**Background**

Small machine shops and technical colleges want to load machines and move small parts without a full-size industrial robot. They order from a catalogue and set the equipment up with their own staff. They need a small six-axis industrial robot arm that works with our existing control cabinet. We build small automation machines. Our mills have three axes, and two fitters assemble by hand.

**Goals**

- Carry 7 kg, gripper included, with its centre of mass at the tool flange's face.
- Reach at least 600 mm from the base's vertical axis to the wrist centre.
- Turn at least 300° about the base, roll the forearm at least 320° and turn the tool at least 600°.
- Move every joint at 250°/s or more.
- Return to a taught point within 0.1 mm.
- Run 6,000 working hours before a gear is renewed.
- Hold its pose when the power fails.

**Constraints**

- Volume: 200 a year.
- Cost: works cost about €6,000 without the cabinet, and at most €100,000 for all special tooling.
- Width: at most 270 mm, so that it can stand beside a machine's door.
- Mass: at most 40 kg, for two people to lift.
- Mounting: existing pedestals with four M10 threads, 92 mm apart front to back and 191 mm across.
- Tool side: ISO 9409-1-31.5-4-M5.
- Cabinet: six servo outputs at 200 V, 750 W at most each, and a 24 V supply.
- Gripper services: two 4 mm air lines at 6 bar and twelve signal cores, from the base to the forearm. No cable or hose may hang outside between the two.
- Surroundings: indoors behind a fence, with dust, oil mist and splashes. Aim for IP54.

---

## What 7 kg asks of each joint

The worst case is the arm stretched out level. The links are 315 mm from shoulder to elbow, then a 35 mm offset and 340 mm to the wrist, with the flange 112 mm beyond. The shoulder stands 35 mm ahead of the base axis. Reach to the wrist centre is 35 + 315 + √(340² + 35²) = 692 mm.

The load's lever about the shoulder is 768 mm, so it needs 7 × 9.81 × 0.768 = 53 N·m. The links add about 56 N·m by estimated masses.

| Joint | Needs, N·m | Rated / peak, N·m | Motor and reducer |
|---|---|---|---|
| J1 base | about 160, to reach 300°/s in 0.25 s | 86 / 221 | 400 W, size 32, 100:1 |
| J2 shoulder | 109 to hold | 96 / 221 | 750 W, size 32, 100:1 |
| J3 elbow | 49 to hold | 52 / 107 | 400 W, size 20, 100:1 |
| J4 roll | 8.3 to hold | 21 / 51 | 150 W, 1.5:1 belt, size 20, 80:1 |
| J5 tilt | 8.5 to hold | 15 / 35 | 100 W, size 17, 100:1 |
| J6 tool | 5.4, load 78 mm off axis | 5.4 / 19 | 100 W, size 14, 80:1 |

Weight puts no torque on J1, only inertia does: about 7.6 kg·m² × 21 rad/s². J2 is over its rating when stretched; the check returns to that.

## Gears without play

A planetary gear with 3 arcminutes of play at the shoulder lets the flange move 0.00087 × 768 = 0.67 mm. That rules it out against 0.1 mm. All six joints get strain wave reducers with their own crossed roller bearings.

## Keeping the shoulder under 270 mm

A motor in line with the J2 reducer starts at the cheek's face, 76 mm from the middle, and is 129 mm long. It ends 205 mm out. With 121 mm on the other side, the arm is 326 mm wide. So the motor lies across the turret, and a belt under the right cover drives the reducer. That gives 242 mm over both covers. J3 and J5 follow the same layout.

At J2's peak the belt pulls 221 / 100 / 0.68 / 0.0255 = 127 N, and I give it 15 mm of width. Each motor with a belt sits on a slotted plate that slides 1.25 mm each way to tension it.

## Forks, because the cables need the other side

A one-sided joint would be lighter. But these reducers have solid input shafts, so the harness would have to go round them on the outside. A fork puts the drive on the right and a hollow trunnion on the left, with a 54 mm bore at J2 and 44 mm at J3. The harness goes through the trunnion.

The second bearing's inner ring floats on its journal, so the reducer alone places the link along the axis. Every fork leaves 3 mm each side for the scatter of cast faces.

J1 and J4 have hollow reducers with the harness on the axis.

## The wrist

With both wrist motors in the forearm, J6 needs bevel gears. A fitter would have to shim their mesh by hand on every arm, and there are only two fitters. So the J6 motor stands in the wrist and drives its reducer directly. The price is its mass at the end of the arm.

## The forearm's full turn

Seven leads pass J4. Their bundle is about 1.2 × √117 = 13 mm in an 18 mm bore. They run straight for 252 mm between two ties, one on the axis and one 1.3 mm off it, so ±180° twists them 714° a metre. That is severe. The motors' and the user's cores therefore lie loose in thin braids. All seven leads are greased and not bound together, and the sleeve is coated with PTFE. The harness is a wear part. Plugs at the elbow let the wrist's half be changed alone.

## Stops

Two steel blades limit J1. Their half angles, 3° and 6° with its polyurethane boot, make them meet at 171°, 1° past the software limit. At peak torque they take 221 / 0.076 = 2.9 kN. J2 lands on two polyurethane rails and J3 on a polyurethane ring. J4 to J6 have software limits only.

## Materials and processes at 200 a year

Grey iron links would weigh about 2.7 times as much as aluminium ones, against a 40 kg limit. A turret milled from solid starts as a 32 kg aluminium billet, and its hollow is hard to reach with three axes. Die-casting tools for six large links would use up the tooling budget. Sand casting needs only patterns and core boxes.

| Pieces | Material | Process | What it asks of the shape |
|---|---|---|---|
| Base, turret, upper arm, elbow, forearm, wrist body | A356 | sand cast round one core, milled, painted | 1.2° draft, walls mostly 4 to 8 mm, milled seats |
| Six side covers, elbow lid | ABS | injection moulded, painted | all pockets and bosses drawn one way, so two-part moulds |
| Flat covers, bracket, four motor plates | 5052-H32 | laser, some bent | 2 to 6 mm sheet |
| J5 motor plate | S235 | laser, bent, zinc plated | 4 mm sheet |
| J2 mount ring | 6061-T6 | laser, drilled | 8 mm plate |
| Trunnions, sleeves, J6 adapter | 6061-T6 | turned | seats bored in one chucking on the adapter |
| Tool flange, stub ring | C45 | turned, drilled | |
| Pressure rings, stop blocks | C45 | laser, turned or milled | |
| Gaskets | NBR, foam | laser | flat |
| Stop boot and rails | cast polyurethane | milled | |
| J5 tension block | 6061-T6 | sawn, milled | |
| Battery board | FR4 | etched, placed | |

Motors, reducers, bearings, belts, pulleys, seals, connectors and fasteners are bought.

## Joining links to reducers

The pilot centres a link, a diamond pin clocks it and screw friction carries the torque. J5 is the tightest: eight M4 at 3 N·m give 8 × 3,750 N × 0.125 × 12.5 mm = 47 N·m against a peak of 35. At J1 to J4 a steel ring spreads the screws' force over the casting. J5 has none: each head presses 3,750 N / 22.6 mm² = 166 MPa into the cast wall. Whether the A356 bears that without losing preload must be worked out, or J5 needs a ring too.

## Assembly and service

1. Fit the J1 reducer, belt and motor to the base, then lower the turret on and screw it down through a hatch in its bridge.
2. Put the upper arm between the cheeks. Fit the reducer from the right, its output screws from the left, then bearing, seal and trunnion. Add motor and belt. Repeat at the elbow.
3. Fit the J4 drive, forearm, wrist body and J5 drive.
4. Build the J6 motor, adapter and reducer on the bench, push them into the wrist and add the tool flange.
5. Thread the harness, tie the wrist's leads with J4 at mid-travel, then close the covers.

The J2, J3 and J5 belts are reached by taking off one side cover. A new J1 belt goes on over the connector plate, a new J4 belt over the elbow's plugs. The brakes sit on the motors, so arm and gripper must be propped or slung before any belt but J1's is slackened, or they drop.

## Check against the brief

| Target | Verdict |
|---|---|
| 7 kg | To be tested in motion. Every peak covers the torque in the first table, but J2 is over its continuous rating when stretched, and the J1 bearing's tilting moment is still to be checked |
| Reach 600 mm | Met: 692 mm |
| Turns 300°, 320°, 600° | Met: 340°, 360°, 720° |
| 250°/s | Met by gearing: J2 is slowest at 280°/s, with 4,670 rpm at its reducer; to be tested with 7 kg |
| 0.1 mm return | To be tested |
| 6,000 h | Missed at the worst place: the gears are rated for 7,000 h at 2,000 rpm, so always stretched at full speed J2 lasts 7,000 × (96/109)³ × 2,000/4,670 = about 2,000 h. At a mean of 2,000 rpm its mean torque must stay under 101 N·m. By the same sum J3 lasts 3,300 h and J6 2,800 h. So the controller must hold the mean speed, pauses included, under 2,300 rpm at J3 and J6 and under 7/6 × (96/109)³ × 2,000 = 1,590 rpm at J2. Acceleration isn't in these sums, and it is J1's whole load: J1's life and the limits must be checked with torques measured in motion, and J2's 109 N·m against the mean torque that its gear is allowed |
| Holds without power | Every motor has a brake. J2's must hold 1.1 N·m at the motor; to be tested |
| Width 270 mm | Met facing forward: 242 mm. When J1 turns, the shoulder sweeps a circle of about 290 mm: is there room for that beside the door? |
| 40 kg | Class estimate 28 kg, my tally by link 32 kg; to be weighed |
| Pedestal, flange, cabinet | Met: 11 mm holes at 92 × 191; ISO pattern; largest motor 750 W. Still to be answered: do the cabinet's drives read these 17-bit encoders, and can it release six brakes? |
| Air and signals, nothing outside | Met: two 4 mm tubes and twelve cores run inside, from the connector plate to the top of the forearm |
| IP54 | Gaskets under the covers and seals at the joints; to be tested |
| Cost and tooling | Not costed, so both targets are open. Sand castings, two-part moulds and laser-cut plates are chosen for them, but the motors and reducers, seven moulds and six castings' patterns must be priced before release |

Weak spots:

- A stronger J2 reducer would run into the cover's screws. Its mounting ring is already notched for three of them, so J2 keeps its size and gets a lower mean speed.
- The J4 bearing sees an estimated 78 N·m of tilt at J3's peak and is allowed 93. J1's acceleration adds a sideways moment, which can use up that margin. The two must be summed, and the controller's accelerations limited to suit.
- The J4 leads' life must be proved on a twisting rig.
- The stops are drawn for the drives' peak torque and the arm's weight, which put 17 MPa on the J1 boot and 6 MPa on the J2 rails. What the polyurethane bears, and the load on J3's ring and screw, are still to be worked out. A crash at full speed damages them. They must still stop the arm: blades and buffers have to be worked out for that, J1's for ½ × 7.6 × 5.24² = 104 J plus the spin of its motor and gear and the drive's push, and may cost some travel.
- Near the forward ends of J2 and J3 the wrist can reach the base or upper arm, so the controller must keep it off.

For the buyer: the model that follows still lacks the tougher stops. It can't be released before they are in. The limits on mean speed belong in the controller's program.

design.py (build123d, millimetres) builds the pieces and their assembly, and ends with product, the parts list, where each made piece names the folder of its shop programs. Its other words: bodies: what moves as one, the first standing still; joins: how the copies of a body hold; joints: a tree, each at 0 in the pose drawn; couples: gears, screws, belts and cables; cables: drawn only; order: each copy with the way it comes from, and how far; show: about six seconds of the product at work; stands: false if it is held, hung or bolted down; mounted: what a wall, door or bench holds; yearly: how many are made in a year; spec: the ratings, loads, sizes and flows of such a product; drives: what moves each axis; tools: tool points with their payload. Part 1 of 5:

FILE: design.py
import functools
import itertools
import math
from collections import namedtuple

from build123d import *

# The forearm points along +x. Belts run on the right side (-y), cables on the left (+y).

# ================================================================ Axes
J2_X, J2_Z = 35, 410
UPPER_ARM, ELBOW_OFFSET, FOREARM, NOSE = 315, 35, 340, 112
J3_Z = J2_Z + UPPER_ARM
J4_Z = J3_Z + ELBOW_OFFSET
J5_X = J2_X + FOREARM
# Base and turret are drawn about the foot of J1, the upper arm about J2, the elbow about J3, forearm and wrist about J5.
TABLE = 13.5  # heights count from the table that the robot is bolted to; z = 0 lies this far under it, at the tips of the floor bolts
AT_J1, AT_J2, AT_J3, AT_J5 = (Pos(x, 0, TABLE + z) for x, z in ((0, 0), (J2_X, J2_Z), (J2_X, J3_Z), (J5_X, J4_Z)))
FRONT, BACK, LEFT, RIGHT, UP, DOWN = (1, 0, 0), (-1, 0, 0), (0, 1, 0), (0, -1, 0), (0, 0, 1), (0, 0, -1)

# ================================================================ Standards
DRAFT, WALL, COVER_WALL, CAST_FILLET, SEAT_STOCK = 1.2, 4, 2.2, 3, 1.8  # the last is what a spot face takes off a cast boss
FIT, LEAD_IN, PILOT = 0.04, 0.5, 3  # a spigot's clearance in its H7 seat, the seat's chamfer, its depth
EDGE_BREAK = 0.3  # the outlines of the castings' milled faces are broken by this much, which is not drawn
GASKET, GASKET_SET = 1, 0.8  # the rubber under a plate: as cut, as squeezed
FOAM, FOAM_SET, FOAM_BAND = 1.5, 1, 4  # the foam under a moulded cover: as cut, as squeezed, width
SEAL_GRIP, LIP_SET = 0.2, 0.3  # how far a free seal reaches into its seat, and its lip into what it runs on
RING_GRIP, DOWEL_GRIP = 0.015, 0.02  # on the diameter: an M7 seat, a dowel's shank in its H7 hole
# A diamond pin clocks each output. It is pressed into the link up to its shoulder, by a slotted punch that sets its lands along the bolt circle,
# and slides into the output's H7 hole: the pilot alone centres the link, and the screws carry the torque. By the head's diameter
Dowel = namedtuple("Dowel", "height land shank length")
DOWEL = {6: Dowel(5, 1.5, 5, 5), 4: Dowel(3, 1, 3, 4), 3: Dowel(2, 0.8, 2, 3)}
Thread = namedtuple("Thread", "pitch core clear head key washer")  # ISO 261, 273, 4762 and 7089
THREAD = {2.5: Thread(0.45, 2.05, 2.9, 4.5, 2, None), 3: Thread(0.5, 2.5, 3.4, 5.5, 2.5, (3.2, 7, 0.5)), 4: Thread(0.7, 3.3, 4.5, 7, 3, (4.3, 9, 0.8)),
          5: Thread(0.8, 4.2, 5.5, 8.5, 4, (5.3, 10, 1)), 6: Thread(1, 5, 6.6, 10, 5, None), 8: Thread(1.25, 6.8, 9, 13, 6, None),
          10: Thread(1.5, 8.5, 11, 16, 8, (10.5, 20, 2)), 12: Thread(1, 11, 12.5, 18, 10, None)}  # M12 is the fine thread of the sockets
Ring = namedtuple("Ring", "circle count thread start", defaults=[0])  # a bolt circle
# Each axis is mastered in the pose as drawn: J2 and J3 by a gauge pin through a lug into the next link, the others by a blade in two notches across the seam
ZERO_PIN, ZERO_DEPTH, ZERO_BOSS, ZERO_NOTCH = 6, 7, 13, 3

# ================================================================ Bought drives
Motor = namedtuple("Motor", "watts frame corner length pilot ring flange shaft reach key grams")
MOTOR_750 = Motor(750, 80, 100, 129, 70, Ring(90, 4, 5, 45), 8, 19, 35, 6, 2900)
MOTOR_400 = Motor(400, 60, 78, 117, 50, Ring(70, 4, 4, 45), 7, 14, 30, 5, 1500)
MOTOR_150 = Motor(150, 40, 54, 112, 30, Ring(46, 4, 4, 45), 6, 8, 25, 3, 720)
MOTOR_100 = MOTOR_150._replace(watts=100, length=100, grams=600)
MOTOR_PILOT, STATOR_END, BRAKE_END, SOCKET_AT, SOCKET_H = 2.5, 0.49, 0.8, 0.59, 3  # the three in the middle are shares of the length
KEY_PROUD = 0.4  # of a DIN 6885 key's width
SHAFT_SHOULDER, SHAFT_STEP, SHAFT_END_THREAD = 3, 3, (3, 8)  # the shoulder's height over the flange and its step on the diameter; the tapped end of the J6 shaft
# Two-row crimp connectors. A plug's nose is half its poles long, plus the rim; 'back' is what stays outside the socket.
Family = namedtuple("Family", "name rating pitch rim width nose back")
MINI_FIT, MICRO_FIT = Family("Mini-Fit Plus", "600 V 13 A", 4.2, 1.2, 9.6, 9, 11), Family("Micro-Fit 3.0", "250 V 5 A", 3, 0.9, 7, 8, 6)
Plug = namedtuple("Plug", "family poles at")
MOTOR_PLUGS = {"power": Plug(MINI_FIT, 6, (0, 6)), "encoder": Plug(MICRO_FIT, 8, (0, -7))}  # side by side on each motor; the first carries the brake too
SOCKET_BLOCK, PLUG_WALL, HOOD = (18, 26), 1.2, 8  # the last is what a hood adds to a plug's height
ANGLED_PLUGS, REAR_SOCKET = ("J2", "J4"), "J3"  # these plugs have hoods that lead toward the motor's back; this motor has its sockets there, facing the left window

# Strain wave units with crossed roller bearing. z = 0 is the face that seats, +z the input side; each pair is (diameter, length).
# The output is drawn at the diameter of its flexible cup. The cap holds the input shaft's outer bearing; the inner one sits in the output.
Reducer = namedtuple("Reducer", "size ratio series flange body output cap case_ring output_ring dowel bore grams")  # grams: of case, output and wave generator
REDUCER_J1 = Reducer(32, 100, "flat, hollow", (132, 10), (112, 22), (84, 19), (50, 27), Ring(122, 12, 5, 15), Ring(62, 8, 6, 22.5), 6, 34, (1420, 400, 580))
REDUCER_J2 = Reducer(32, 100, "flat, input shaft", (112, 0), (112, 44), (82, 48), (80, 18), Ring(100, 10, 5, 18), Ring(55, 8, 8, 22.5), 6, 0, (1150, 560, 560))
REDUCER_J3 = Reducer(20, 100, "high-torque cup, light case, input shaft", (93, 7), (72, 24), (52, 28), (56, 10), Ring(82, 12, 4, 15), Ring(36, 8, 6, 22.5), 4, 0, (450, 170, 160))
REDUCER_J4 = Reducer(20, 80, "flat, hollow", (95, 8), (75, 24), (54, 12), (32, 30), Ring(85, 8, 4, 22.5), Ring(37, 8, 4, 22.5), 4, 21, (490, 170, 180))
REDUCER_J5 = Reducer(17, 100, "flat, input shaft", (76, 6), (62, 14), (44, 17), (44, 9), Ring(69, 8, 3, 22.5), Ring(25, 8, 4, 22.5), 3, 0, (310, 120, 70))
REDUCER_J6 = Reducer(14, 80, "flat", (55, 29), (55, 29), (40, 34), (16, 19), Ring(49, 12, 3), None, 6, 0, (210, 115, 55))
OUTPUT_DISC, CASE_ROOM, INPUT_SHOULDER = 10, 1.6, 0.5  # the depth that an output offers to its screws; a hub's room round a case, on the diameter; the shaft's shoulder over the cap
J4_HEAD_SINK, J6_KEY_HOLE = 4.2, 8  # the J4 flange is counterbored; a key reaches the J6 input's screw through the output
# The J6 unit is open to its motor. The motor's oil seal keeps the grease in, and flange sealant closes the adapter's faces under the motor and the case
# The J2 unit has no flange. It is screwed to a ring, which is notched for three cover screws: outside, thickness, notch
MOUNT, MOUNT_RING = (130, 8, 16), Ring(121, 16, 4, 12)
# A steel ring spreads the force of the output's screws over the cast link, at 115 MPa at most. That of J1 is countersunk, and flared for the harness
Pressure = namedtuple("Pressure", "bore outside thick")
PRESSURE_RING, J1_FLARE = {"J1": Pressure(38, 78, 6), "J2": Pressure(40, 69, 4), "J3": Pressure(24, 47, 3), "J4": Pressure(28, 46, 2)}, 4

# HTD belts on catalogue pulleys. groove, depth and tip are the pulley's form, tooth is the belt's
Belt = namedtuple("Belt", "pitch width teeth_width flange back tooth groove depth tip line")
BELT_5M, BELT_3M = Belt(5, 9, 10.5, 1.5, 1.7, (3.05, 2.06), 3.3, 2.2, 0.45, 0.57), Belt(3, 9, 10, 1, 1.2, (1.78, 1.17), 1.9, 1.28, 0.28, 0.38)
PULLEY_RIM, PULLEY_PILOT, PULLEY_HUB = 2.5, 2, 4  # a flange over the teeth; the recess for a hollow input; the wall of the hub that stands on a motor shaft's shoulder
# teeth: of the motor's pulley and the reducer's; span: from motor to axis; lean: of that line; level: of the belt's middle over the motor's flange; plate: the motor plate's thickness
Stage = namedtuple("Stage", "motor reducer belt teeth span lean level plate")
STAGE_J1 = Stage(MOTOR_400, REDUCER_J1, BELT_5M, (40, 40), 75, 20, 14.25, 5)
STAGE_J2 = Stage(MOTOR_750, REDUCER_J2, BELT_5M._replace(width=15, teeth_width=16.5), (32, 32), 150, 17, 28.25, 6)
STAGE_J3 = Stage(MOTOR_400, REDUCER_J3, BELT_5M, (24, 24), 165, 18, 24.25, 5)
STAGE_J4 = Stage(MOTOR_150, REDUCER_J4, BELT_3M, (32, 48), 59.5, 0, 15, 5)
STAGE_J5 = Stage(MOTOR_100, REDUCER_J5, BELT_3M._replace(width=6, teeth_width=7), (40, 40), 120, 90, 20, 4)
# A motor's window is cored and then milled: its size and corner radius. It clears the motor at both ends of the slide
WINDOW = {MOTOR_750: ((88, 90), 24), MOTOR_400: ((68, 70), 18), MOTOR_100: ((50, 48), 10)}
HUB_RING = {REDUCER_J1: Ring(42, 4, 3, 45), REDUCER_J4: Ring(26.5, 4, 2.5, 45)}  # a pulley's screws on a hollow input
# A cable sleeve's collar is pressed into the moved link, in line with its pilot, and shut in by the reducer's output.
Sleeve = namedtuple("Sleeve", "outside bore length collar thick mouth")
SLEEVE_J1, SLEEVE_J4, SLEEVE_GRIP = Sleeve(32, 30, 63, 45, 4, 36), Sleeve(20, 18, 57, 26, 5, 21), 0.04
# A motor plate slides this far each way. It is pulled by a force gauge, hooked into a hole, while its screws are tightened;
# J4 and J5 have a jack screw instead, which is turned until the belt rings at its note: 360 Hz (40 N) at J4, 175 Hz (25 N) at J5.
SLIDE, GAUGE_HOLE, HOOK_IN = 1.25, 4.5, 5  # the last: the J1 and J4 motors come in this much nearer to the axis, into the slack belt

# V-rings, drawn as stretched onto their shafts from their free bores; the thin lip runs greased on a bare milled face: height, foot and fitted width
VRing = namedtuple("VRing", "name free shaft height foot fitted")
J1_SEAL, J4_SEAL = VRing("VL-180", 162, 177, 6.5, 6, 8), VRing("VA-95", 85, REDUCER_J4.flange[0], 6, 6.8, 9)

# The second bearing of each fork
Bearing = namedtuple("Bearing", "name bore outside width grams")
BEARING_J2, BEARING_J3, BEARING_J5 = Bearing("6812", 60, 78, 10, 105), Bearing("6810", 50, 65, 7, 52), Bearing("6811", 55, 72, 9, 83)
Trunnion = namedtuple("Trunnion", "bearing seal pilot ring flange reach")  # seal: shaft and seat; reach: from the cheek's outer face to the bearing's far face
TRUNNION_J2, TRUNNION_J3 = Trunnion(BEARING_J2, (65, 80), 81, Ring(90, 6, 4), 100, 36), Trunnion(BEARING_J3, (55, 68), 69, Ring(78, 6, 4), 87, 30)
TRUNNION_FLANGE, TRUNNION_PILOT, TRUNNION_WALL, SEAL_WIDTH, SHOULDER, RING_FLOAT = 5, 4, 3, 8, 7, 0.3

# ================================================================ Outer shapes
# An outline is a chain of circles (x, z, radius) joined by tangents, anticlockwise; a negative radius is a hollow.

# ---- Base
BASE_R, BASE_TOP, BASE_BACK, BASE_WAIST, BASE_SIDE, BASE_LEDGE, BASE_FLOOR, BASE_WALL = 99, 188, -123, 85, 103, 88, 7, 4
BASE_PLAN = [(0, 0, BASE_R), (BASE_BACK + 6, 92, 6), (BASE_BACK + 6, -92, 6)]
WAIST_ARCH, WAIST_BLEND = (-6, 24, 50), 20  # the waist runs out toward the front in an arch
FRONT_PAD, FRONT_PAD_HALF = ((21, 66), 3, (90.5, 43)), 32  # size, corner radius and middle, seen from the side
FOOT = [(58, 0, 40), (89, 100, 6), (-15, 98, 8), (-42, 72, 6), (-42, -72, 6), (-15, -98, 8), (89, -100, 6)]
FOOT_H, FOOT_HALF, BOLT_SEAT, BOLT_PAD = 14, 106, 14.5, 20.5
FLOOR_BOLTS = [(x, y) for x in (83, -9) for y in (95.5, -95.5)]
FOOT_BLOCKS, FOOT_BLOCK, FOOT_BLOCK_END = (58, 17), (13, 18), 108
TOP_PAD, TOP_PAD_H, TOP_PAD_HOLES = [(-108, 91, 6), (-108, -91, 6)], 5, [(-108, 89), (-108, -89)]
SIDE_PLATE_AT, SIDE_PLATE, SIDE_SCREWS, SIDE_WINDOW, PLATE_T = (-55, 135), (132, 88), (120, 76), (108, 66), 2
PANEL_AT, PANEL, PANEL_SCREWS, PANEL_WINDOW, PANEL_T = 98, (126, 148), (114, 136), (100, 122), 4
BOTTOM = [(0, 0, 80), (-111, 73, 7), (-111, -73, 7)]  # the recess for the bottom plate
BOTTOM_SCREWS, BOTTOM_DEPTH, COUNTERSINK = [(-110, 72), (-110, -72), (-25, 72), (-25, -72), (62, 37), (62, -37)], 3, {3: 6.8, 6: 13.5}
J1_SEAT, SEAT_RING, WELL_FLOOR, J1_WELL, J1_SEAL_GROOVE = 168, 11, 174, 172, 192
# Two steel blades meet at 171 degrees. Each stands on a foot that is sunk and screwed in a milled pocket; the one in the base wears a polyurethane boot, which the turret shuts in
J1_STOP_R, STOP_FOOT, STOP_SCREWS, STOP_BOSS = 76, (15, 8), 14, (26, 17)  # the foot's width and depth, its screws from the middle, the boss's width and depth
BLADE_H, BLADE_ANGLE, BOOT_ANGLE, BOOT_END, BLADE_CORNER = 14.5, 3, 6, 1.8, 2  # the angles are halves, about J1
J1_PAD, TIE_SHELF = 14, (12, 8)  # the four bosses that carry the J1 motor plate and take its heat; the shelf for the harness: width, thickness

# ---- Turret
TURRET_FOOT, TURRET_DISC, TURRET_R, TURRET_GAP, TURRET_RIM, TURRET_FACE, BRIDGE_TOP = 190, 194, 98, 61, 76, 121, 317
BRIDGE_BEVEL, SIDE_WALL = 70, 8  # where the bevel starts; the wall under a cover's rim
TURRET_SIDE = [(J2_X, J2_Z, 72), (-60, 333, -25), (-61, 270, 17), (4, 253, 83), (-49, 216, 20), (53, 214, 18), (197, 290, -120)]
TURRET_SKIRT = [(J2_X, 409, 67), (-55, 331, -25), (-59, 269, 15), (9, 257, 83), (-47, 217, 16), (16, 217, 16), (337, 185, -300)]
TURRET_CROWN = [(J2_X, 405, 47), (-42, 336, -23), (-41, 287, 9), (-2, 269, 51), (-42, 251, 8), (12, 260, 8), (318, 199, -300)]
DOME_SCREWS, RAMP_SCREWS = [(89, 369), (73, 463), (-24, 437), (-28, 334), (-72, 256)], [(62, 208), (70, 295)]
TURRET_SCREWS = DOME_SCREWS + RAMP_SCREWS
MOUTH_ANGLES, POCKET_MOUTH = (-20, 50, 155, 175, 180), 6  # the dome's screw pockets open through its steep wall: degrees of each mouth, its width
RAMP_TRIM = [(73.5, 200, 5), (82.5, 295, 5)]  # takes up to 1 off the ramp's edge, which ends in a blunt land
EDGE_HOLES, EDGE_HOLE = (38, 49), (3, 4)  # in the edge of the right cheek: degrees about J2; thread and depth
TURRET_LUG, J2_ZERO = [(10, 468, 6), (-19, 467, 7), (-21, 445, 6)], (-18, 466)
# Rows of the drum: height, front, back, half width
DRUM = [(193, 97.5, 97.5, 97.5), (208, 98, 95, 96), (226, 99, 89, 93), (245, 99, 82, 90), (264, 99, 75, 87), (281, 97, 68, 83), (295, 92, 60, 78), (306, 83, 50, 70), (313, 68, 40, 60)]
TURRET_HATCH, TURRET_FLOOR, FLOOR_HUB, TURRET_HUB, J1_SCREW_SEAT = 85, 197, 204, 96, 193
SEAT_DRILL, SEAT_PLUNGES = 50, Ring(30, 12, 0)  # the seat of the J1 pressure ring is plunged through the hatch
J2_PLATE_THREAD = 10.5  # the depth of the motor plate's threads, of which the upper two end blind in the cheek
FLOOR_CONE = (46, 86)  # between these radii the floor tapers from 14 at the hub to 7
TURRET_WINDOW = [(42, 290, 14), (-34, 290, 14), (-50, 266, 14), (-46, 222, 14), (30, 222, 14)]
# At each end of J2 the flank of the upper arm lands flat on the ramps of two polyurethane rails, which lie on the bridge beside the cheeks
RAIL_Y, RAIL_ENDS, RAIL_WAIST, RAIL_CORNER, RAIL_SCREWS, RAIL_BED = (38, 56), (-38, 67), (-3, 39), 3, (8, 31), 6  # places along x; the last is the bridge's thickness there
OVERRUN = {"J2": (1, 1), "J3": (1, 1)}  # degrees from each software limit to its buffer

# ---- Upper arm
SHANK_HALF, ARM_HUB, ARM_HUB_R, ARM_GAP, ARM_RIM, ARM_FACE = 56, 58, 60.5, 63, 75, 111
SHANK = [(0, 0, 61), (-16, 176, 26), (-48, 150, 31)]
ARM_SIDE = [(-1, 319, 67), (36, 207, 154), (-54, 111, 23), (-32, 128, 39), (183, 163, -170)]
ARM_CROWN = [(0, 327, 38), (70, 200, 161), (-60, 125, 13), (-30, 129, 10), (215, 150, -231)]
ARM_SCREWS = [(23, 374), (-56, 344), (-98, 264), (-111, 203), (-47, 96), (4, 155), (14, 215), (53, 293)]
ARM_BLEND = [(54, 15), (58, 8), (64, 3), (72, -1)]  # the head's foot flows into the shank: y, spread
ARM_LUG, J3_ZERO = [(57, 261, 4), (57, 300, 4), (25, 261, 4)], (55, 270)
CROTCH = [(0, UPPER_ARM, 121), (32, 198, 29)]
CROTCH_BACK = [(-20, 310, 20), (-170, 310, 20), (-150, 150, 20), (-88, 167, -31), (-25, 231, 20)]  # the forearm folds over backward into it
ARM_WINDOW = [(-22, 178, 14), (-84, 177, 14), (-84, 152, 14), (-58, 117, 14), (-26, 122, 14)]
ARM_POCKET, ARM_POCKET_DEPTH = [(-14, 249, 14), (-58, 268, 14), (-82, 226, 12), (-14, 224, 12)], 7
J2_SCREW_SEAT, HUB_WEB, GATE_FLAT = 21, 6, -61.3
CHEEK_FOOT, CHEEK_THREAD = UPPER_ARM - CROTCH[0][2], 7.5  # where the cheeks begin, and the depth of the blind threads in them

# ---- Elbow
ELBOW_R, ELBOW_FRONT, ELBOW_BACK, ELBOW_HUB, ELBOW_HUB_R = 59, 98, -66, 60, 41
# Rows of the elbow: x, depth below J4, fullness of the lower half
ELBOW = [(-66, 97, 2.9), (-54, 100, 2.9), (-42, 102.5, 2.9), (-30, 105, 2.9), (-18, 106.5, 2.9), (-6, 107.5, 2.9), (6, 108, 2.9), (18, 108, 2.85), (30, 107, 2.8), (42, 105, 2.7),
         (53, 102, 2.6), (62, 97.5, 2.5), (70, 91.5, 2.4), (77, 84, 2.3), (82, 76, 2.2), (86, 68, 2.1), (91, 61, 2), (98, 59, 2)]
# Rows of its lid: distance behind the seam, top, half width, depth
LID = [(0, 59, 59, 97), (7, 57, 58, 95), (15, 51, 55, 92), (23, 42, 50, 87), (30, 29, 43, 80), (35, 15, 35, 72), (38, 1, 27, 64), (40, -13, 17, 54)]
LID_SCREWS = [(s * y, z) for y, z in ((36, 73), (43, -31)) for s in (1, -1)]
EYE_BOSS_X, EYE_BOSS = 41, (22, 98)
# The bumper is a polyurethane ring on the head of an M8 screw. At each end of J3 it lands in a bay in the edge of the right cheek
BUMPER_AT, BUMPER, BUMPER_BAY = (85, 9), (22, 9), 7
J3_SCREW_SEAT, J4_SEAT, J4_WALL, J4_SEAL_BORE = 42, 91, 82, 110
J4_PAD = 11  # the four bosses that carry the J4 motor plate and take its heat
J4_TAB, J4_JACK, JACK_SEAT, JACK_BOSS = (-30, 14, 23, 7.5), 11, -67.5, (16, 4)  # the J4 belt's jack screw is sunk in the chin, this far behind the motor's flange
# The lower harness meets the wrist's on a bracket that hangs from the roof, behind the lid. Power, encoders, the user's signals and air each have their own coupling
BREAK_X, BREAK_SCREWS, BREAK_AIR = -44, [(8, 81), (-8, 81)], [(43, 42), (24, 42)]
BREAK_PLUGS = {"power": Plug(MINI_FIT, 18, (0, 68)), "encoder": Plug(MICRO_FIT, 24, (-13, 55)), "signal": Plug(MICRO_FIT, 12, (22, 55))}
BRACKET = [(8, 81, 5), (-8, 81, 5), (-21, 74, 4), (-33, 58, 4), (-33, 51, 4), (0, ELBOW_OFFSET, -11), (13, 33, 2), (43, 42, 8), (21, 74, 4)]
# The wrist's harness passes a bay in the bracket, on the J4 axis. An arm, bent back beside it, carries its tie: x of the tie, the arm's width and corner radius
ELBOW_TIE_X, TIE_ARM_WIDTH, TIE_ARM_CORNER = -78, 14, 4
SOCKET_MOUTH, SOCKET_TAIL, SOCKET_EAR = 6, 16, (1.5, 1.5)  # how far a socket stands behind the bracket and before it; the length and thickness of its ears

# ---- Forearm
FORE_BACK, FORE_GAP, FORE_RIM, FORE_FACE, FORE_CROTCH = -240, 38, 54, 75, -82
FORE_SIDE = [(2, -3, 56), (-196, 36, 18), (-172, 3, 50), (-188, -37, 16), (-100, -348, -300)]
FORE_CROWN = [(2, -3, 37), (-184, 24, 8), (-150, 0, 43), (-184, -23, 8), (-100, -329, -300)]
FORE_SCREWS = [(-191, 47), (-130, 47), (-51, 47), (31, 37), (29, -44), (-46, -46), (-129, -42), (-191, -46), (-215, -2)]
# Rows of the neck: x, half height, half width, fullness
NECK = [(-240, 59, 59, 2), (-232, 59, 58.5, 2), (-222, 58.6, 57, 2.1), (-210, 57.8, 54.6, 2.4), (-198, 56.6, 52, 2.8), (-186, 53.5, 50, 3), (-174, 48, 47, 3)]
# Rows of its hollow: x, up, down, half width, fullness
FORE_ROOM = [(-228, 52, 52, 45, 2.1), (-208, 51, 50, 44, 2.7), (-186, 50, 48, 45, 4), (-160, 50, 46.5, 47, 5), (-125, 50, 44.5, 47, 5), (-87, 50, 44.5, 47, 5)]
FORE_FACET = (-189, 29, 2)  # the back of a cover is a flat slope: x of its crease, degrees, the radius of its edge
OVAL_AT, OVAL = (-65, 2), [(76, 31, 25), (73, 25, 19), (69, 22, 16), (65, 21, 15)]  # rows: y, length, height
USER_SOCKET_X, AIR_PORTS_X, FORE_TOP = -203, (-148, -104), 57
FORE_FLOOR, FORE_POCKET = 46, [(0, 0, 39), (-182, 19, 19), (-182, -15, 19)]
FORE_WINDOW = [(-107, 26, 13), (-186, 26, 13), (-186, -23, 13), (-107, -21, 13)]
FORE_RECESS = [(-54, 28, 11), (-104, 29, 11), (-104, -25, 11), (-54, -27, 11)]
J4_SCREW_SEAT, FORE_HUB, FORE_HATCH, J4_CABLE_HOLE = -230, 32, 50, 21
BLOCK_X, BLOCK, BLOCK_SCREWS, JACK_Y, TAB = -184, (10, 26, 21), 8.5, 62, (-45, 16, 21.5, 4)  # the J5 belt's tensioner

# ---- Wrist
WRIST_HALF, WRIST_TOP, WRIST_FOOT, COLLAR_R, COLLAR_H, NOSE_D, NOSE_END = 35, 51, -64, 44, 10, 69, -96
WRIST_SIDE = [(27, 43, 10), (-27, 43, 10), (0, 0, 46), (-22, -34, 10), (22, -34, 10), (0, 0, 46)]
WRIST_LID, WRIST_LID_SCREWS, WRIST_HATCH = (62, 62), (52, 52), (40, 40)
COLLAR_SCREWS = [(x, y) for x in (36, -36) for y in (17, -17)]
NOSE_BAND, NOSE_GROOVE = (72, 4), (8, 1, 0.4)  # the step under the collar: diameter, height; the line round the nose: from its end, width, depth
WRIST_ROOM, WRIST_NECK, J5_SCREW_SEAT, J5_ACCESS = [(26, 40, 6), (-26, 40, 6), (0, 0, 41), (0, -10, 35), (0, 0, 41)], -54, 25, 34
STUB, STUB_RING, STUB_FLOOR, J5_BEARING_Y = (49, 26.5, 59), Ring(42, 4, 3, 45), 3, 43  # bore, length, shoulder
STUB_PLAY = 0.2  # on the stub ring's spigot: it finds the bearing's axis before its screws are tightened
SNAP_RING = (52, 64, 2)  # DIN 471 for a shaft of 55: groove, outside, width
SPIGOT, J6_SEAT, O_RING = (58, 6), -67, (54, 2)
# The tool flange is ISO 9409-1-31.5-4-M5.
TOOL_D, TOOL_BACK, TOOL_DISC_END, TOOL_PILOT, TOOL_RECESS, TOOL_RING, TOOL_DOWEL = 57, -99.5, -109, 40, (20, 6), Ring(31.5, 4, 5, 45), 5
TOOL_SCREWS, TOOL_SCREW_SEAT = [(0, 14.75), (-14.75, 0), (0, -14.75)], -107.5

# ---- Covers
# Sections from rim to face: share of the way in from each outline to the next, share of the height, share of the wall that lies along y
SHOULDER_PROFILE = [(0, 0, 0, 0), (0.33, 0, 0.2, 0.1), (0.66, 0.03, 0.39, 0.25), (0.9, 0.15, 0.57, 0.4), (0.99, 0.4, 0.74, 0.5), (1, 0.7, 0.89, 0.7), (1, 1, 1, 1)]
ARM_PROFILE = [(0, 0, 0), (0.04, 0.2, 0.1), (0.14, 0.42, 0.3), (0.33, 0.65, 0.55), (0.63, 0.86, 0.8), (1, 1, 1)]
FORE_PROFILE = [(0, 0, 0), (0.04, 0.25, 0.15), (0.16, 0.52, 0.45), (0.38, 0.77, 0.75), (0.68, 0.93, 0.95), (1, 1, 1)]
COVER_POCKET, COVER_BOSS, DEEP_SEAT, LOW_SEAT, COVER_THREAD = 9.5, 13.5, 10, 6, 9.5
COVER_RELIEF, COVER_FLOOR, COVER_PAD = 7.5, 3, 11.5  # the core under a screw's seat, the seat's thickness, and its pad on a low ramp
COVER_FILLET = COVER_WALL / 2  # inside, at the roots of the lid's bosses and of the oval throat
COVER_FOOT, FOOT_PLAY, FOAM_EAR = 10, 0.4, 15.5  # a foot under each screw sets the foam's squeeze
FOAM_WEB, FOAM_MOUTH = 1.5, 6  # the least foam outside a foot; where less would be left, the foot's hole opens outward in a mouth this wide
# A flanged steel sleeve in each seat takes the screw's force to the casting. Its wide bore leaves 0.75 each way for the cover's shrinkage and growth
LIMITER, LIMITER_FLANGE, LIMITER_GRIP = (5.5, 7), (9, 0.8), 0.08

# ---- Motor plates, about the motor's shaft: outline and slots
PLATE_J1, SLOTS_J1 = [(25, 44, 8), (-3, 44, 8), (-25, 25, 8), (-25, -25, 8), (-3, -44, 8), (25, -44, 8)], [(x, y) for x in (24, -1) for y in (44, -44)]
PLATE_J2, SLOTS_J2 = [(34, 54, 9), (2, 54, 9), (-31, 28, 9), (-35, -30, 8), (-24, -55, 9), (32, -55, 9)], [(34, 54), (2, 54), (-24, -55), (30, -55)]
PLATE_J3, SLOTS_J3 = [(25, 43, 8), (-25, 43, 8), (-25, -25, 8), (-4, -43, 8), (24, -43, 8)], [(25, 43), (-25, 43), (-4, -43), (24, -43)]
PLATE_J4, SLOTS_J4 = [(16, 26, 6), (-16, 26, 6), (-16, -26, 6), (16, -26, 6)], [(x, y) for x in (13, -13) for y in (27, -27)]
PLATE_J5, SLOTS_J5 = [(33, 18, 6), (-33, 18, 6), (-33, -18, 6), (33, -18, 6)], [(x, y) for x in (30, -30) for y in (17, -17)]
GAUGE_AT = {"J1": (11.5, 44), "J2": (3, -55), "J3": (10, -43)}

# ---- Connectors and the battery board
Socket = namedtuple("Socket", "at flange shell height barrel hole screws pin rings")  # rings: (circle, count) of its pins
MAIN_SOCKET = Socket((22, 63), 50.8, 44.4, 14, 41.3, 42, 39.7, 1.6, [(31, 18), (21, 12), (11, 6), (0, 1)])  # MIL-DTL-5015, shell 28
ENCODER_SOCKET = Socket((28, 108), 33.3, 25.4, 12, 28.6, 29.2, 27, 1, [(17, 16), (11, 10), (5.6, 5), (0, 1)])  # MIL-DTL-26482, shell 18
AIR_IN_AT, AIR_HOLE, USER_IN_AT, EARTH_AT = [(40, 133), (40, 149)], 8.4, (20, 141), (-25, 48)
# The works' earth goes on a screw in the back of the base. Inside, the earth core and the connector plate's strap each have their own, on the bare spot faces of a shelf.
SITE_EARTH, EARTH_BOSS, EARTH_SCREWS, EARTH_SHELF = (-73, 46), 13, [(-64, 65), (-78, 65)], (10, 18)
LOCK_WASHER = {4: (4.3, 8, 0.5), 5: (5.3, 10, 0.6)}  # DIN 6797 A: bore, outside, thickness
LUG, LUG_BARREL, EARTH_NUT = (4.3, 8, 0.8), (4, 6, 13), (4, 7, 3.2)  # a ring terminal; its barrel's diameter, start and end; ISO 4032
BOARD, BOARD_SCREWS, BOARD_AT, BOARD_T, STANDOFF, STANDOFF_SEAT = (78, 46), (70, 38), (-62, 135), 1.6, (4.2, 8), (5.4, 1.1)
BATTERY_PLUG, HOLDER_PEGS, HOLDER_PEG = (-17, -15), [(-23.25, 14), (23.25, 2)], 2.64
Tie = namedtuple("Tie", "bore reach")  # a harness tie's loop, and how far from it the screw stands
TRUNK_TIE, WRIST_TIE, TIE_BAND, TIE_EYE = Tie(25, 22), Tie(13, 18), (1.2, 5), (9, 2.5)  # the band's thickness and width; the eye's width and thickness
BASE_TIE, TURRET_TIES, ARM_TIE, FORE_TIE = (-50, 56, 80), [(53, 252), (48, 321)], (-4, 202), (-166, WRIST_TIE.reach)  # their screws
CABLE_D = {"J1": 8, "J2": 8, "J3": 8, "J4": 7, "J5": 7, "J6": 7, "signals": 6, "air 1": 4, "air 2": 4}
ENCODER_D, EARTH_D = 4, 3  # an encoder's screened cable, an earth lead
LEAD_D = {"power": 4.5, "encoder": 3.5, "signals": 4.5, "air": 4}  # beyond the elbow's plugs
CLINCH_NUT, CLINCH_SHANK = (7.9, 2), (5.4, 0.9)  # M4, under the elbow's tie: diameter and height of each
GROMMET = (7, 6)  # in the stub ring: from the ring's end, height
J1_BUSH = (24.6, 15, 6)  # in the J1 sleeve: bore, length, depth under the collar
FORE_WALL, PILLAR = 7, (4, 30, 7)  # the forearm's tie stands on a pillar on the right wall: thread, length, flats

# Near the forward ends of J2 and J3 the controller keeps the wrist off the base and the upper arm. The robot works behind a fence.
# The stops of J1 to J3 hold the drives' peak torque and the arm's weight: 2.9 kN and 17 MPa on the J1 boot, 5.2 kN and 6 MPa on the J2 rails.
# They don't take a runaway at full speed without damage: the drives and brakes stop that. After a crash the polyurethane and the J1 blades are renewed.
RANGE = {"J1": [-170, 170], "J2": [-100, 135], "J3": [-185, 70], "J4": [-180, 180], "J5": [-210, 30], "J6": [-360, 360]}


# ================================================================ Outlines, lofts and places
BELOW, ABOVE = (Align.CENTER, Align.CENTER, Align.MAX), (Align.CENTER, Align.CENTER, Align.MIN)


def side(y):
    """The plane across the arm at y; its x and y are the robot's x and z, and it looks to the right."""
    return Plane.XZ.offset(-y)


def across(x, z=0.0):
    """The plane square to the forearm at x; its x and y are the robot's y and z."""
    return Plane((x, 0, z), x_dir=LEFT, z_dir=FRONT)


def level(z):
    return Plane.XY.offset(z)


def facing(point, way):
    return Plane(point, x_dir=LEFT if way[0] else FRONT, z_dir=way).location


def chain(circles, inset=0.0):
    """The arcs and tangents round a chain of circles, in their order."""
    rings = [(Vector(x, y), r - inset) for x, y, r in circles]
    outward = []
    for (a, ra), (b, rb) in zip(rings, rings[1:] + rings[:1]):
        turn = math.atan2((b - a).Y, (b - a).X) - math.acos((ra - rb) / (b - a).length)
        outward.append(Vector(math.cos(turn), math.sin(turn)))
    edges = []
    for k, (centre, r) in enumerate(rings):
        before, after, (next_centre, next_r) = outward[k - 1], outward[k], rings[(k + 1) % len(rings)]
        edges.append(Edge.make_tangent_arc(centre + before * r, Vector(-before.Y, before.X), centre + after * r))
        edges.append(Edge.make_line(centre + after * r, next_centre + after * next_r))
    return edges


def outline(circles, inset=0.0, plane=Plane.XY):
    if len(circles) == 1:
        return plane * Pos(circles[0][:2]) * Face(Wire.make_circle(circles[0][2] - inset))
    return plane * Face(Wire(chain(circles, inset)))


def corners(size, at=(0, 0)):
    return [(at[0] + a * size[0] / 2, at[1] + b * size[1] / 2) for a, b in ((1, 1), (-1, 1), (-1, -1), (1, -1))]


def oblong(size, radius, at=(0, 0)):
    return [(x, y, radius) for x, y in corners((size[0] - 2 * radius, size[1] - 2 * radius), at)]


def around(ring, at=(0, 0)):
    turns = [math.radians(ring.start + 360 * k / ring.count) for k in range(ring.count)]
    return [(at[0] + ring.circle / 2 * math.cos(t), at[1] + ring.circle / 2 * math.sin(t)) for t in turns]


def on(plane, spots):
    return [plane.from_local_coords(spot) for spot in spots]


def lean(length):
    """What the draft takes off over a length."""
    return abs(length) * math.tan(math.radians(DRAFT))


def prism(circles, plane, length, inset=0.0):
    return Solid.extrude(outline(circles, inset, plane), plane.z_dir * length)


def rounded(circles, plane, length, inset=0.0):
    """A cored room with its fillets."""
    room = prism(circles, plane, length, inset)
    return room.fillet(CAST_FILLET, [edge for face in room.faces().sort_by(Axis(plane.origin, plane.z_dir))[::len(room.faces()) - 1] for edge in face.edges()])


def boss(circles, root, end, inset=0.0):
    """An outline drawn along y with draft; it has its own size at the end."""
    return Solid.make_loft([outline(circles, inset - lean(end - y), side(y)).outer_wire() for y in (root, end)], ruled=True)


def drafted(circles, half, inset=0.0, edge=0.0):
    """An outline drawn to both sides of the parting at y = 0."""
    right = boss(circles, 0, -half, inset)
    if edge:
        right = right.fillet(edge, right.faces().sort_by(Axis.Y)[0].edges())
    return right.fuse(right.mirror(Plane.XZ))


def block(x, y, z):
    """A box between pairs of limits."""
    return Solid.make_box(x[1] - x[0], y[1] - y[0], z[1] - z[0], Plane((x[0], y[0], z[0])))


def rod(d, plane, start, end, at=(0, 0)):
    return Solid.make_cylinder(d / 2, abs(end - start), Plane(plane.from_local_coords((*at, min(start, end))), plane.x_dir, plane.z_dir))


def turned(points):
    """The solid about z whose half section has these corners (radius, z)."""
    return Solid.revolve(Face(Wire.make_polygon([(r, 0, z) for r, z in points])), 360, Axis.Z)


def oval(plane, right, left, up, down, full_up=2.0, full_down=2.0):
    """A smooth closed section; fullness 2 is an ellipse, 5 nearly square."""
    points = []
    for k in range(32):
        c, s = math.cos((k - 8) * math.pi / 16), math.sin((k - 8) * math.pi / 16)
        n = full_up if s > 0 else full_down
        r = (abs(c) ** n + abs(s) ** n) ** (-1 / n)
        points.append((r * c * (right if c > 0 else left), r * s * (up if s > 0 else down)))
    return plane * Face(Wire([Edge.make_spline(points, periodic=True, parameters=list(range(33)))]))


def smooth(sections):
    return Solid.make_loft([face.outer_wire() for face in sections])


def motor_spot(stage, axis):
    """Where a side motor lies: below and behind its joint."""
    return axis[0] - stage.span * math.sin(math.radians(stage.lean)), axis[1] - stage.span * math.cos(math.radians(stage.lean))


J2_AXIS, J3_AXIS, ORIGIN = (J2_X, J2_Z), (0, UPPER_ARM), (0, 0)
J2_MOTOR, J3_MOTOR, J5_MOTOR = motor_spot(STAGE_J2, J2_AXIS), motor_spot(STAGE_J3, J3_AXIS), motor_spot(STAGE_J5, ORIGIN)


def shifted(spots, by):
    return [(x + by[0], y + by[1]) for x, y in spots]


def swung(spots, angle):
    return [tuple(Vector(spot).rotate(Axis.Z, angle))[:2] for spot in spots]


def hung(stage):
    """From a hollow reducer's seat to its motor's flange."""
    return stage.reducer.cap[1] - PULLEY_PILOT + stage.belt.flange + stage.belt.teeth_width / 2 + stage.level


def dowel_spot(reducer):
    """The dowel that clocks a link stands on the output's bolt circle, between two screws."""
    return reducer.output_ring.circle / 2, 0


J1_PAD_Z, J1_PADS = J1_SEAT - hung(STAGE_J1) + STAGE_J1.plate, swung(shifted(SLOTS_J1, (-STAGE_J1.span, 0)), STAGE_J1.lean)
J4_PAD_X, J4_PADS = J4_SEAT - hung(STAGE_J4) + STAGE_J4.plate, [(y, ELBOW_OFFSET - STAGE_J4.span + up) for up, y in SLOTS_J4]
J1_FACE, EARTH_Z, J4_JACK_X = J1_SEAT + REDUCER_J1.output[1], BASE_TIE[2] + SEAT_STOCK, J4_SEAT - hung(STAGE_J4) - J4_JACK
ARM_ZERO, ELBOW_ZERO = (J2_ZERO[0] - J2_X, J2_ZERO[1] - J2_Z), (J3_ZERO[0], J3_ZERO[1] - UPPER_ARM)


# ================================================================ Machined features
# way: toward the tool; spots: where the feature starts; shape: a diameter, a groove's two, or a pocket's outline
Cut = namedtuple("Cut", "kind way spots shape depth name", defaults=[""])


def tapped(way, spots, d, depth):
    return Cut("tap", way, spots, d, depth)


def drilled(way, spots, d, depth):
    return Cut("drill", way, spots, d, depth)


def reamed(way, spots, d, depth):
    return Cut("ream", way, spots, d, depth)


def spot_faced(way, spots, d, depth):
    return Cut("spot face", way, spots, d, depth)


def bored(way, spots, d, depth):
    return Cut("bore", way, spots, d, depth)


def seat(way, spots, d, depth):
    """An H7 bore with a lead-in."""
    return Cut("seat", way, spots, d, depth)


def grooved(way, spots, diameters, depth):
    return Cut("groove", way, spots, diameters, depth)


def pocket(name, way, plane, circles, depth):
    """The outline is drawn on the plane of its mouth."""
    return Cut("pocket", way, [plane], circles, depth, name)


def notch(way, plane, start, end, depth):
    """A zero mark, from its round end out through an edge."""
    return Cut("notch", way, on(plane, [start, end]), ZERO_NOTCH, depth)


def drill_depth(cut):
    return cut.depth + 2.5 * THREAD[cut.shape].pitch if cut.kind == "tap" else cut.depth


def removed(cuts):
    """The metal that these features take away."""
    solids = []
    for cut in cuts:
        if cut.kind == "pocket":
            solids.append(Solid.extrude(outline(cut.shape, 0, cut.spots[0]), Vector(cut.way) * -cut.depth))
            continue
        if cut.kind == "groove":
            inner, outer = (d / 2 for d in cut.shape)
            solids.append(turned([(inner, 0.3), (inner, -cut.depth), (outer, -cut.depth), (outer, 0.3)]).moved(facing(cut.spots[0], cut.way)))
            continue
        r = cut.shape / 2
        if cut.kind == "notch":
            start, end = cut.spots
            solids.append(prism([(0, 0, r), ((end - start).length, 0, r)], Plane(start, x_dir=end - start, z_dir=cut.way).offset(-cut.depth), cut.depth + 0.3))
            continue
        if cut.kind == "tap":
            core = THREAD[cut.shape].core / 2
            wall = [(r, 0.3), (r, -cut.depth), (core, -cut.depth), (core, -drill_depth(cut)), (0, -drill_depth(cut) - core * math.tan(math.radians(20)))]
        elif cut.kind == "seat":
            wall = [(r + LEAD_IN + 0.3, 0.3), (r, -LEAD_IN), (r, -cut.depth), (0, -cut.depth)]
        else:
            wall = [(r, 0.3), (r, -cut.depth), (0, -cut.depth)]
        tool = turned([(0, 0.3), *wall])
        solids += [tool.moved(facing(spot, cut.way)) for spot in cut.spots]
    return solids


def both_sides(y, spots, d, depth):
    return [tapped(RIGHT, on(side(-y), spots), d, depth), tapped(LEFT, on(side(y), spots), d, depth)]


def motor_window(motor, at):
    return oblong(*WINDOW[motor], at)


def mount_screws():
    """About J2; those that would stand in a notch of the ring are left out."""
    return [spot for spot in around(MOUNT_RING) if min(math.dist(spot, notch) for notch in mount_notches()) > (MOUNT[2] + THREAD[MOUNT_RING.thread].washer[1]) / 2]


def mount_notches():
    return shifted(DOME_SCREWS[:3], (-J2_X, -J2_Z))


def fork_cuts(stage, trunnion, axis, rim, gap):
    """A fork's two bores in line: the reducer's on the right, the trunnion's on the left. Below the reducer lies the motor's window."""
    reducer = stage.reducer
    spots, thread, depth = (mount_screws(), MOUNT_RING.thread, 10.2) if reducer is REDUCER_J2 else (around(reducer.case_ring), reducer.case_ring.thread, rim - gap + 1.5)
    return [seat(RIGHT, on(side(-rim), [axis]), reducer.body[0], rim - gap + 0.5),
            tapped(RIGHT, on(side(-rim), shifted(spots, axis)), thread, depth),
            pocket("the motor's window", RIGHT, side(-rim), motor_window(stage.motor, motor_spot(stage, axis)), SIDE_WALL + 3),
            seat(LEFT, on(side(rim), [axis]), trunnion.pilot, rim - gap + 0.5),
            tapped(LEFT, on(side(rim), around(trunnion.ring, axis)), trunnion.ring.thread, 8.5)]


def cup_floor(reducer, rim):
    """How far from the middle the floor of the cup lies, in which a hub takes in its reducer."""
    return rim - reducer.body[1] - 1

def hub_bosses(reducer, rim, hub, screw_seat):
    """What stands inside a hub round its cup and under the output's screws."""
    return [rod(reducer.body[0] + 2 * WALL + 1, Plane.XZ, cup_floor(reducer, rim) - HUB_WEB, hub), rod(reducer.output[0] + 8, Plane.XZ, screw_seat - SEAT_STOCK, hub)]


def output_cuts(reducer, rim, hub, screw_seat):
    """A hub's right side: the cup, and in its floor the output's pilot, screws and dowel."""
    ring, floor, face = reducer.output_ring, cup_floor(reducer, rim), rim - reducer.output[1]
    return [bored(RIGHT, on(side(-hub), [ORIGIN]), reducer.body[0] + CASE_ROOM, hub - floor),
            seat(RIGHT, on(side(-floor), [ORIGIN]), reducer.output[0], floor - face),
            drilled(RIGHT, on(side(-face), around(ring)), THREAD[ring.thread].clear, face - screw_seat + 1),
            reamed(RIGHT, on(side(-face), [dowel_spot(reducer)]), DOWEL[reducer.dowel].shank, face - screw_seat + 1)]


def hub_cuts(stage, trunnion, rim, hub, screw_seat):
    """The hub between a fork's cheeks: the output on the right, the seats of seal and bearing on the left."""
    reducer, bearing = stage.reducer, trunnion.bearing
    ring, floor = reducer.output_ring, rim - trunnion.reach
    return [*output_cuts(reducer, rim, hub, screw_seat),
            seat(LEFT, on(side(hub), [ORIGIN]), trunnion.seal[1], SEAL_WIDTH),
            seat(LEFT, on(side(hub - SEAL_WIDTH), [ORIGIN]), bearing.outside - RING_GRIP, bearing.width),
            bored(LEFT, on(side(floor), [ORIGIN]), bearing.outside - SHOULDER, 4.5),
            bored(LEFT, on(side(SEAT_STOCK - screw_seat), [ORIGIN]), ring.circle + THREAD[ring.thread].head + 2, SEAT_STOCK)]


# ================================================================ Base
def base_plate_screws():
    return corners(SIDE_SCREWS, SIDE_PLATE_AT)


def panel_screws():
    return corners(PANEL_SCREWS, (0, PANEL_AT)) + [(s * PANEL_SCREWS[0] / 2, PANEL_AT) for s in (1, -1)]


def waist(inset=0.0):
    """What the lower half of the base gives up on each side, so that a key reaches the floor bolts."""
    x, z, r = WAIST_ARCH
    arch = [(x, z, r), (2 * BASE_BACK, z, r), (2 * BASE_BACK, -r, r), (x, -r, r)]
    left = Solid.make_loft([outline(arch, -spread - inset / 2, side(BASE_WAIST - inset + spread)).outer_wire() for spread in (0, WAIST_BLEND)], ruled=True)
    return [left, left.mirror(Plane.XZ)]


@functools.cache
def base_skin():
    with BuildPart() as part:
        add(prism(BASE_PLAN, Plane.XY, BASE_TOP))
        add(waist(), mode=Mode.SUBTRACT)
        add(drafted(oblong(*FRONT_PAD), FRONT_PAD_HALF))
        foot_top = [(-FOOT_HALF - 1, -1), (FOOT_HALF + 1, -1), (FOOT_HALF + 1, FOOT_H), (0, FOOT_H + lean(FOOT_HALF)), (-FOOT_HALF - 1, FOOT_H)]
        add(prism(FOOT, Plane.XY, 2 * FOOT_H) & Solid.extrude(Face(Wire.make_polygon(on(across(-100), foot_top))), (250, 0, 0)))
        for s in (1, -1):
            add(boss(oblong(SIDE_PLATE, 5, SIDE_PLATE_AT), s * (BASE_WAIST + 4), s * BASE_SIDE))
            for x in FOOT_BLOCKS:
                add(boss(oblong(FOOT_BLOCK, 2.5, (x, FOOT_BLOCK[1] / 2 + 2)), s * 75, s * FOOT_BLOCK_END))
        add([rod(BOLT_PAD, Plane.XY, 1, BOLT_SEAT, spot) for spot in FLOOR_BOLTS])
        add(prism(TOP_PAD, level(BASE_TOP), TOP_PAD_H))
    return part.part


def stop_screws(x=0.0):
    return [(x, s * STOP_SCREWS) for s in (1, -1)]


def stop_foot(x=0.0, width=STOP_FOOT[0]):
    return [(*spot, width / 2) for spot in stop_screws(x)]


def stop_cuts(way, z, x):
    """The pocket and the threads for a J1 stop block."""
    return [pocket("the seat of the stop block", way, level(z), stop_foot(x, STOP_FOOT[0] + FIT), STOP_FOOT[1]),
            tapped(way, on(level(z - way[2] * STOP_FOOT[1]), stop_screws(x)), 5, STOP_BOSS[1] - STOP_FOOT[1] + 1.7)]


@functools.cache
def base_room():
    """The hollow of the base with its windows"""
    with BuildPart() as part:
        add(prism(BASE_PLAN, level(BASE_FLOOR), BASE_TOP - BASE_WALL - BASE_FLOOR, BASE_WALL))
        add(waist(BASE_WALL), mode=Mode.SUBTRACT)
        flange, under, floor = REDUCER_J1.flange[0] / 2, J1_SEAT - SEAT_RING, WELL_FLOOR - 6
        add(turned([(0, under), (flange, under), (flange + floor - under, floor), (BASE_R - 1, floor), (BASE_R - 1, BASE_TOP), (0, BASE_TOP)]), mode=Mode.SUBTRACT)
        add([rod(11, across(BASE_BACK), 0, 12.5, spot) for spot in panel_screws()], mode=Mode.SUBTRACT)
        add(rod(EARTH_BOSS, across(BASE_BACK), 0, 16, SITE_EARTH), mode=Mode.SUBTRACT)
        add(prism(stop_foot(2 - J1_STOP_R, STOP_BOSS[0]), level(WELL_FLOOR), -STOP_BOSS[1]), mode=Mode.SUBTRACT)
        add([rod(J1_PAD, Plane.XY, J1_PAD_Z - SEAT_STOCK, BASE_TOP, spot) for spot in J1_PADS], mode=Mode.SUBTRACT)
        add(prism([(BASE_TIE[0], y, TIE_SHELF[0] / 2) for y in (BASE_TIE[1] - 4, BASE_R)], level(BASE_TIE[2]), TIE_SHELF[1]), mode=Mode.SUBTRACT)
        back, y = EARTH_SCREWS[-1]
        shelf = [(x, out, EARTH_SHELF[0] / 2) for x, out in ((BASE_TIE[0] - 2, y), (BASE_TIE[0] - 2, BASE_R), (back, BASE_R), (back, y))]
        add(prism(shelf, level(BASE_TIE[2]), TIE_SHELF[1]), mode=Mode.SUBTRACT)
        add(prism(BOTTOM, level(-1), 12, 5))
        add([rod(13, Plane.XY, -2, 14, spot) for spot in BOTTOM_SCREWS], mode=Mode.SUBTRACT)
        add(prism(oblong(PANEL_WINDOW, 8, (0, PANEL_AT)), across(BASE_BACK - 1), 13))
        for s in (1, -1):
            add(prism(oblong(SIDE_WINDOW, 9, SIDE_PLATE_AT), side(s * (BASE_SIDE + 1)), s * 21))
    return part.part


def base_cuts():
    reducer = REDUCER_J1
    return [bored(UP, on(level(BASE_TOP), [ORIGIN]), J1_WELL, BASE_TOP - WELL_FLOOR),
            grooved(UP, on(level(BASE_TOP), [ORIGIN]), (J1_SEAL.shaft, J1_SEAL_GROOVE), BASE_TOP - TURRET_FOOT + J1_SEAL.fitted),
            bored(UP, on(level(WELL_FLOOR), [ORIGIN]), reducer.flange[0] + 1, WELL_FLOOR - J1_SEAT),
            seat(UP, on(level(J1_SEAT), [ORIGIN]), reducer.body[0], SEAT_RING + 0.5),
            tapped(UP, on(level(J1_SEAT), around(reducer.case_ring)), reducer.case_ring.thread, SEAT_RING + 1.7),
            *stop_cuts(UP, WELL_FLOOR, -J1_STOP_R),
            notch(UP, level(BASE_TOP), (BASE_R, 0), (BASE_R + 3, 0), 5),
            spot_faced(DOWN, on(level(J1_PAD_Z - SEAT_STOCK), J1_PADS), J1_PAD + 2, SEAT_STOCK),
            spot_faced(DOWN, on(level(BASE_TIE[2]), EARTH_SCREWS), EARTH_SHELF[1], SEAT_STOCK),
            tapped(BACK, on(across(BASE_BACK), [SITE_EARTH]), 5, 10),
            tapped(UP, on(level(BASE_TOP + TOP_PAD_H), TOP_PAD_HOLES), 5, 5),
            drilled(DOWN, on(level(0), FLOOR_BOLTS), THREAD[10].clear, BOLT_SEAT + 1),
            tapped(DOWN, on(level(BOTTOM_DEPTH), BOTTOM_SCREWS), 3, 7.5),
            tapped(BACK, on(across(BASE_BACK), panel_screws()), 4, 7),
            *both_sides(BASE_SIDE, base_plate_screws(), 4, 11.5),
            *both_sides(FOOT_BLOCK_END, [(x, FOOT_BLOCK[1] / 2 + 2) for x in FOOT_BLOCKS], 5, 10)]


def base_deep_cuts():
    """The threads for the J1 motor plate, the harness tie and the earth leads"""
    return [tapped(DOWN, on(level(J1_PAD_Z), J1_PADS), 5, 12), tapped(DOWN, [Vector(BASE_TIE), *on(level(EARTH_Z), EARTH_SCREWS)], 4, COVER_THREAD)]


def make_base():
    with BuildPart() as part:
        add(base_skin())
        add(base_room(), mode=Mode.SUBTRACT)
        add(prism(BOTTOM, Plane.XY, BOTTOM_DEPTH), mode=Mode.SUBTRACT)
        add(removed(base_cuts() + base_deep_cuts()), mode=Mode.SUBTRACT)
    return part.part


# ================================================================ Turret
def drum(inset=0.0):
    sections = []
    for z, front, back, half in DRUM:
        flat = min(max((z - 270) / 48, 0), 1)
        ring = inset * math.sqrt(1 - flat * flat)
        sections.append(oval(level(z - inset * flat), front - ring, back - ring, half - ring, half - ring))
    return smooth(sections)


def bridge_bevel(spread=0.0):
    """The front edge of the bridge gives way to the upper arm."""
    x, z, half = BRIDGE_BEVEL - 0.4 * spread, BRIDGE_TOP - spread, TURRET_GAP - 1 + spread
    return Solid.extrude(Face(Wire.make_polygon(on(side(-half), [(x - 6, z + 5), (x + 30, z - 25), (x + 30, z + 5)]))), (0, 2 * half, 0))


def turret_gap():
    """The room between the cheeks."""
    upright = prism(oblong((2 * TURRET_GAP, 200), 5, (0, BRIDGE_TOP + 100)), across(-60), 190)
    return upright.fuse(bridge_bevel())


@functools.cache
def turret_skin():
    with BuildPart() as part:
        add(drum() & block((-120, 120), (1 - TURRET_RIM, TURRET_RIM - 1), (0, 400)))
        add(drafted(TURRET_SIDE, TURRET_RIM))
        add(turned([(0, TURRET_FOOT), (TURRET_R, TURRET_FOOT), (TURRET_R, TURRET_DISC), (50, TURRET_DISC + lean(TURRET_R - 50)), (0, TURRET_DISC)]))
        add(rod(TURRET_HUB, Plane.XY, J1_FACE - PILOT, TURRET_FOOT))
        add(boss(TURRET_LUG, TURRET_GAP - 4, TURRET_RIM))
        add(rod(TURRET_HATCH + 5, level(BRIDGE_TOP), -10, 2))  # a rim round the hatch
    return part.part


def rail_screws():
    return [(x, s * sum(RAIL_Y) / 2) for s in (1, -1) for x in RAIL_SCREWS]


@functools.cache
def turret_room():
    """The hollow of the turret with its hatch and windows"""
    inner, hub, ring = TURRET_RIM - SIDE_WALL, FLOOR_HUB, PRESSURE_RING["J1"]
    with BuildPart() as part:
        add(drum(WALL))
        add(prism(TURRET_SIDE, side(inner + 1), 2 * inner + 2, WALL) & block((-120, 120), (-99, 99), (TURRET_DISC + 9, BRIDGE_TOP)))
        add(block((-120, 120), (-inner, inner), (TURRET_FLOOR, BRIDGE_TOP - WALL)), mode=Mode.INTERSECT)
        add(bridge_bevel(WALL), mode=Mode.SUBTRACT)
        add(turned([(0, TURRET_FOOT), (FLOOR_CONE[1], TURRET_FOOT), (FLOOR_CONE[1], TURRET_FLOOR - 0.2), (FLOOR_CONE[0], hub), (0, hub)]), mode=Mode.SUBTRACT)
        add(prism([*stop_foot(J1_STOP_R + 1, STOP_BOSS[0]), *stop_foot(TURRET_R, STOP_BOSS[0])[::-1]], level(TURRET_FOOT), STOP_BOSS[1]), mode=Mode.SUBTRACT)
        add([block((-60, 100), sorted((s * RAIL_Y[0], s * TURRET_RIM)), (BRIDGE_TOP - RAIL_BED, BRIDGE_TOP)) for s in (1, -1)], mode=Mode.SUBTRACT)
        add([rod(TURRET_HATCH - 5, Plane.XY, BRIDGE_TOP - 15, BRIDGE_TOP + 1), rod(ring.bore - 4, Plane.XY, J1_FACE - PILOT - 1, hub), rod(ring.outside - 3, Plane.XY, J1_SCREW_SEAT + SEAT_STOCK, hub + 1)])
        add(prism(motor_window(MOTOR_750, J2_MOTOR), side(-TURRET_RIM - 1), -SIDE_WALL - 3, SEAT_STOCK))
        add(prism(TURRET_WINDOW, side(TURRET_RIM + 1), SIDE_WALL + 3))
    return part.part


def turret_cuts():
    ring, face, through = REDUCER_J1.output_ring, level(J1_FACE), J1_SCREW_SEAT + SEAT_STOCK + 0.2 - J1_FACE
    return [seat(DOWN, on(face.offset(-PILOT), [ORIGIN]), REDUCER_J1.output[0], PILOT),
            seat(DOWN, on(face, [ORIGIN]), SLEEVE_J1.collar, SLEEVE_J1.thick),
            bored(DOWN, on(face.offset(SLEEVE_J1.thick), [ORIGIN]), PRESSURE_RING["J1"].bore, through - SLEEVE_J1.thick),
            drilled(DOWN, on(face, around(ring)), THREAD[ring.thread].clear, through),
            reamed(DOWN, on(face, [dowel_spot(REDUCER_J1)]), DOWEL[REDUCER_J1.dowel].shank, through),
            notch(DOWN, level(TURRET_FOOT), (TURRET_R - 0.5, 0), (TURRET_R + 3, 0), 5),
            *stop_cuts(DOWN, TURRET_FOOT, J1_STOP_R),
            bored(UP, on(level(BRIDGE_TOP), [ORIGIN]), TURRET_HATCH, 12),
            spot_faced(UP, on(level(FLOOR_HUB), around(SEAT_PLUNGES)), SEAT_DRILL, FLOOR_HUB - J1_SCREW_SEAT),
            *fork_cuts(STAGE_J2, TRUNNION_J2, J2_AXIS, TURRET_RIM, TURRET_GAP),
            *both_sides(TURRET_RIM, TURRET_SCREWS, 4, COVER_THREAD),
            tapped(RIGHT, on(side(-TURRET_RIM), shifted(SLOTS_J2, J2_MOTOR)), 5, J2_PLATE_THREAD),
            reamed(LEFT, on(side(TURRET_RIM), [J2_ZERO]), ZERO_PIN, TURRET_RIM - TURRET_GAP + 1),
            tapped(LEFT, on(side(TURRET_RIM), TURRET_TIES), 4, COVER_THREAD)]


def turret_jig_cuts():
    """The threads for the rails, between the cheeks, and the two in the right cheek's edge."""
    ways = [Vector(FRONT).rotate(Axis.Y, -angle) for angle in EDGE_HOLES]
    middle = Vector(J2_X, -(TURRET_GAP + TURRET_RIM) / 2, J2_Z)
    return [tapped(UP, on(level(BRIDGE_TOP), rail_screws()), 4, RAIL_BED + 1.5), *[tapped(tuple(way), [middle + way * TURRET_SIDE[0][2]], *EDGE_HOLE) for way in ways]]


def make_turret():
    with BuildPart() as part:
        add(turret_skin())
        add(turret_gap(), mode=Mode.SUBTRACT)
        add(turret_room(), mode=Mode.SUBTRACT)
        add(removed(turret_cuts() + turret_jig_cuts()), mode=Mode.SUBTRACT)
    return part.part
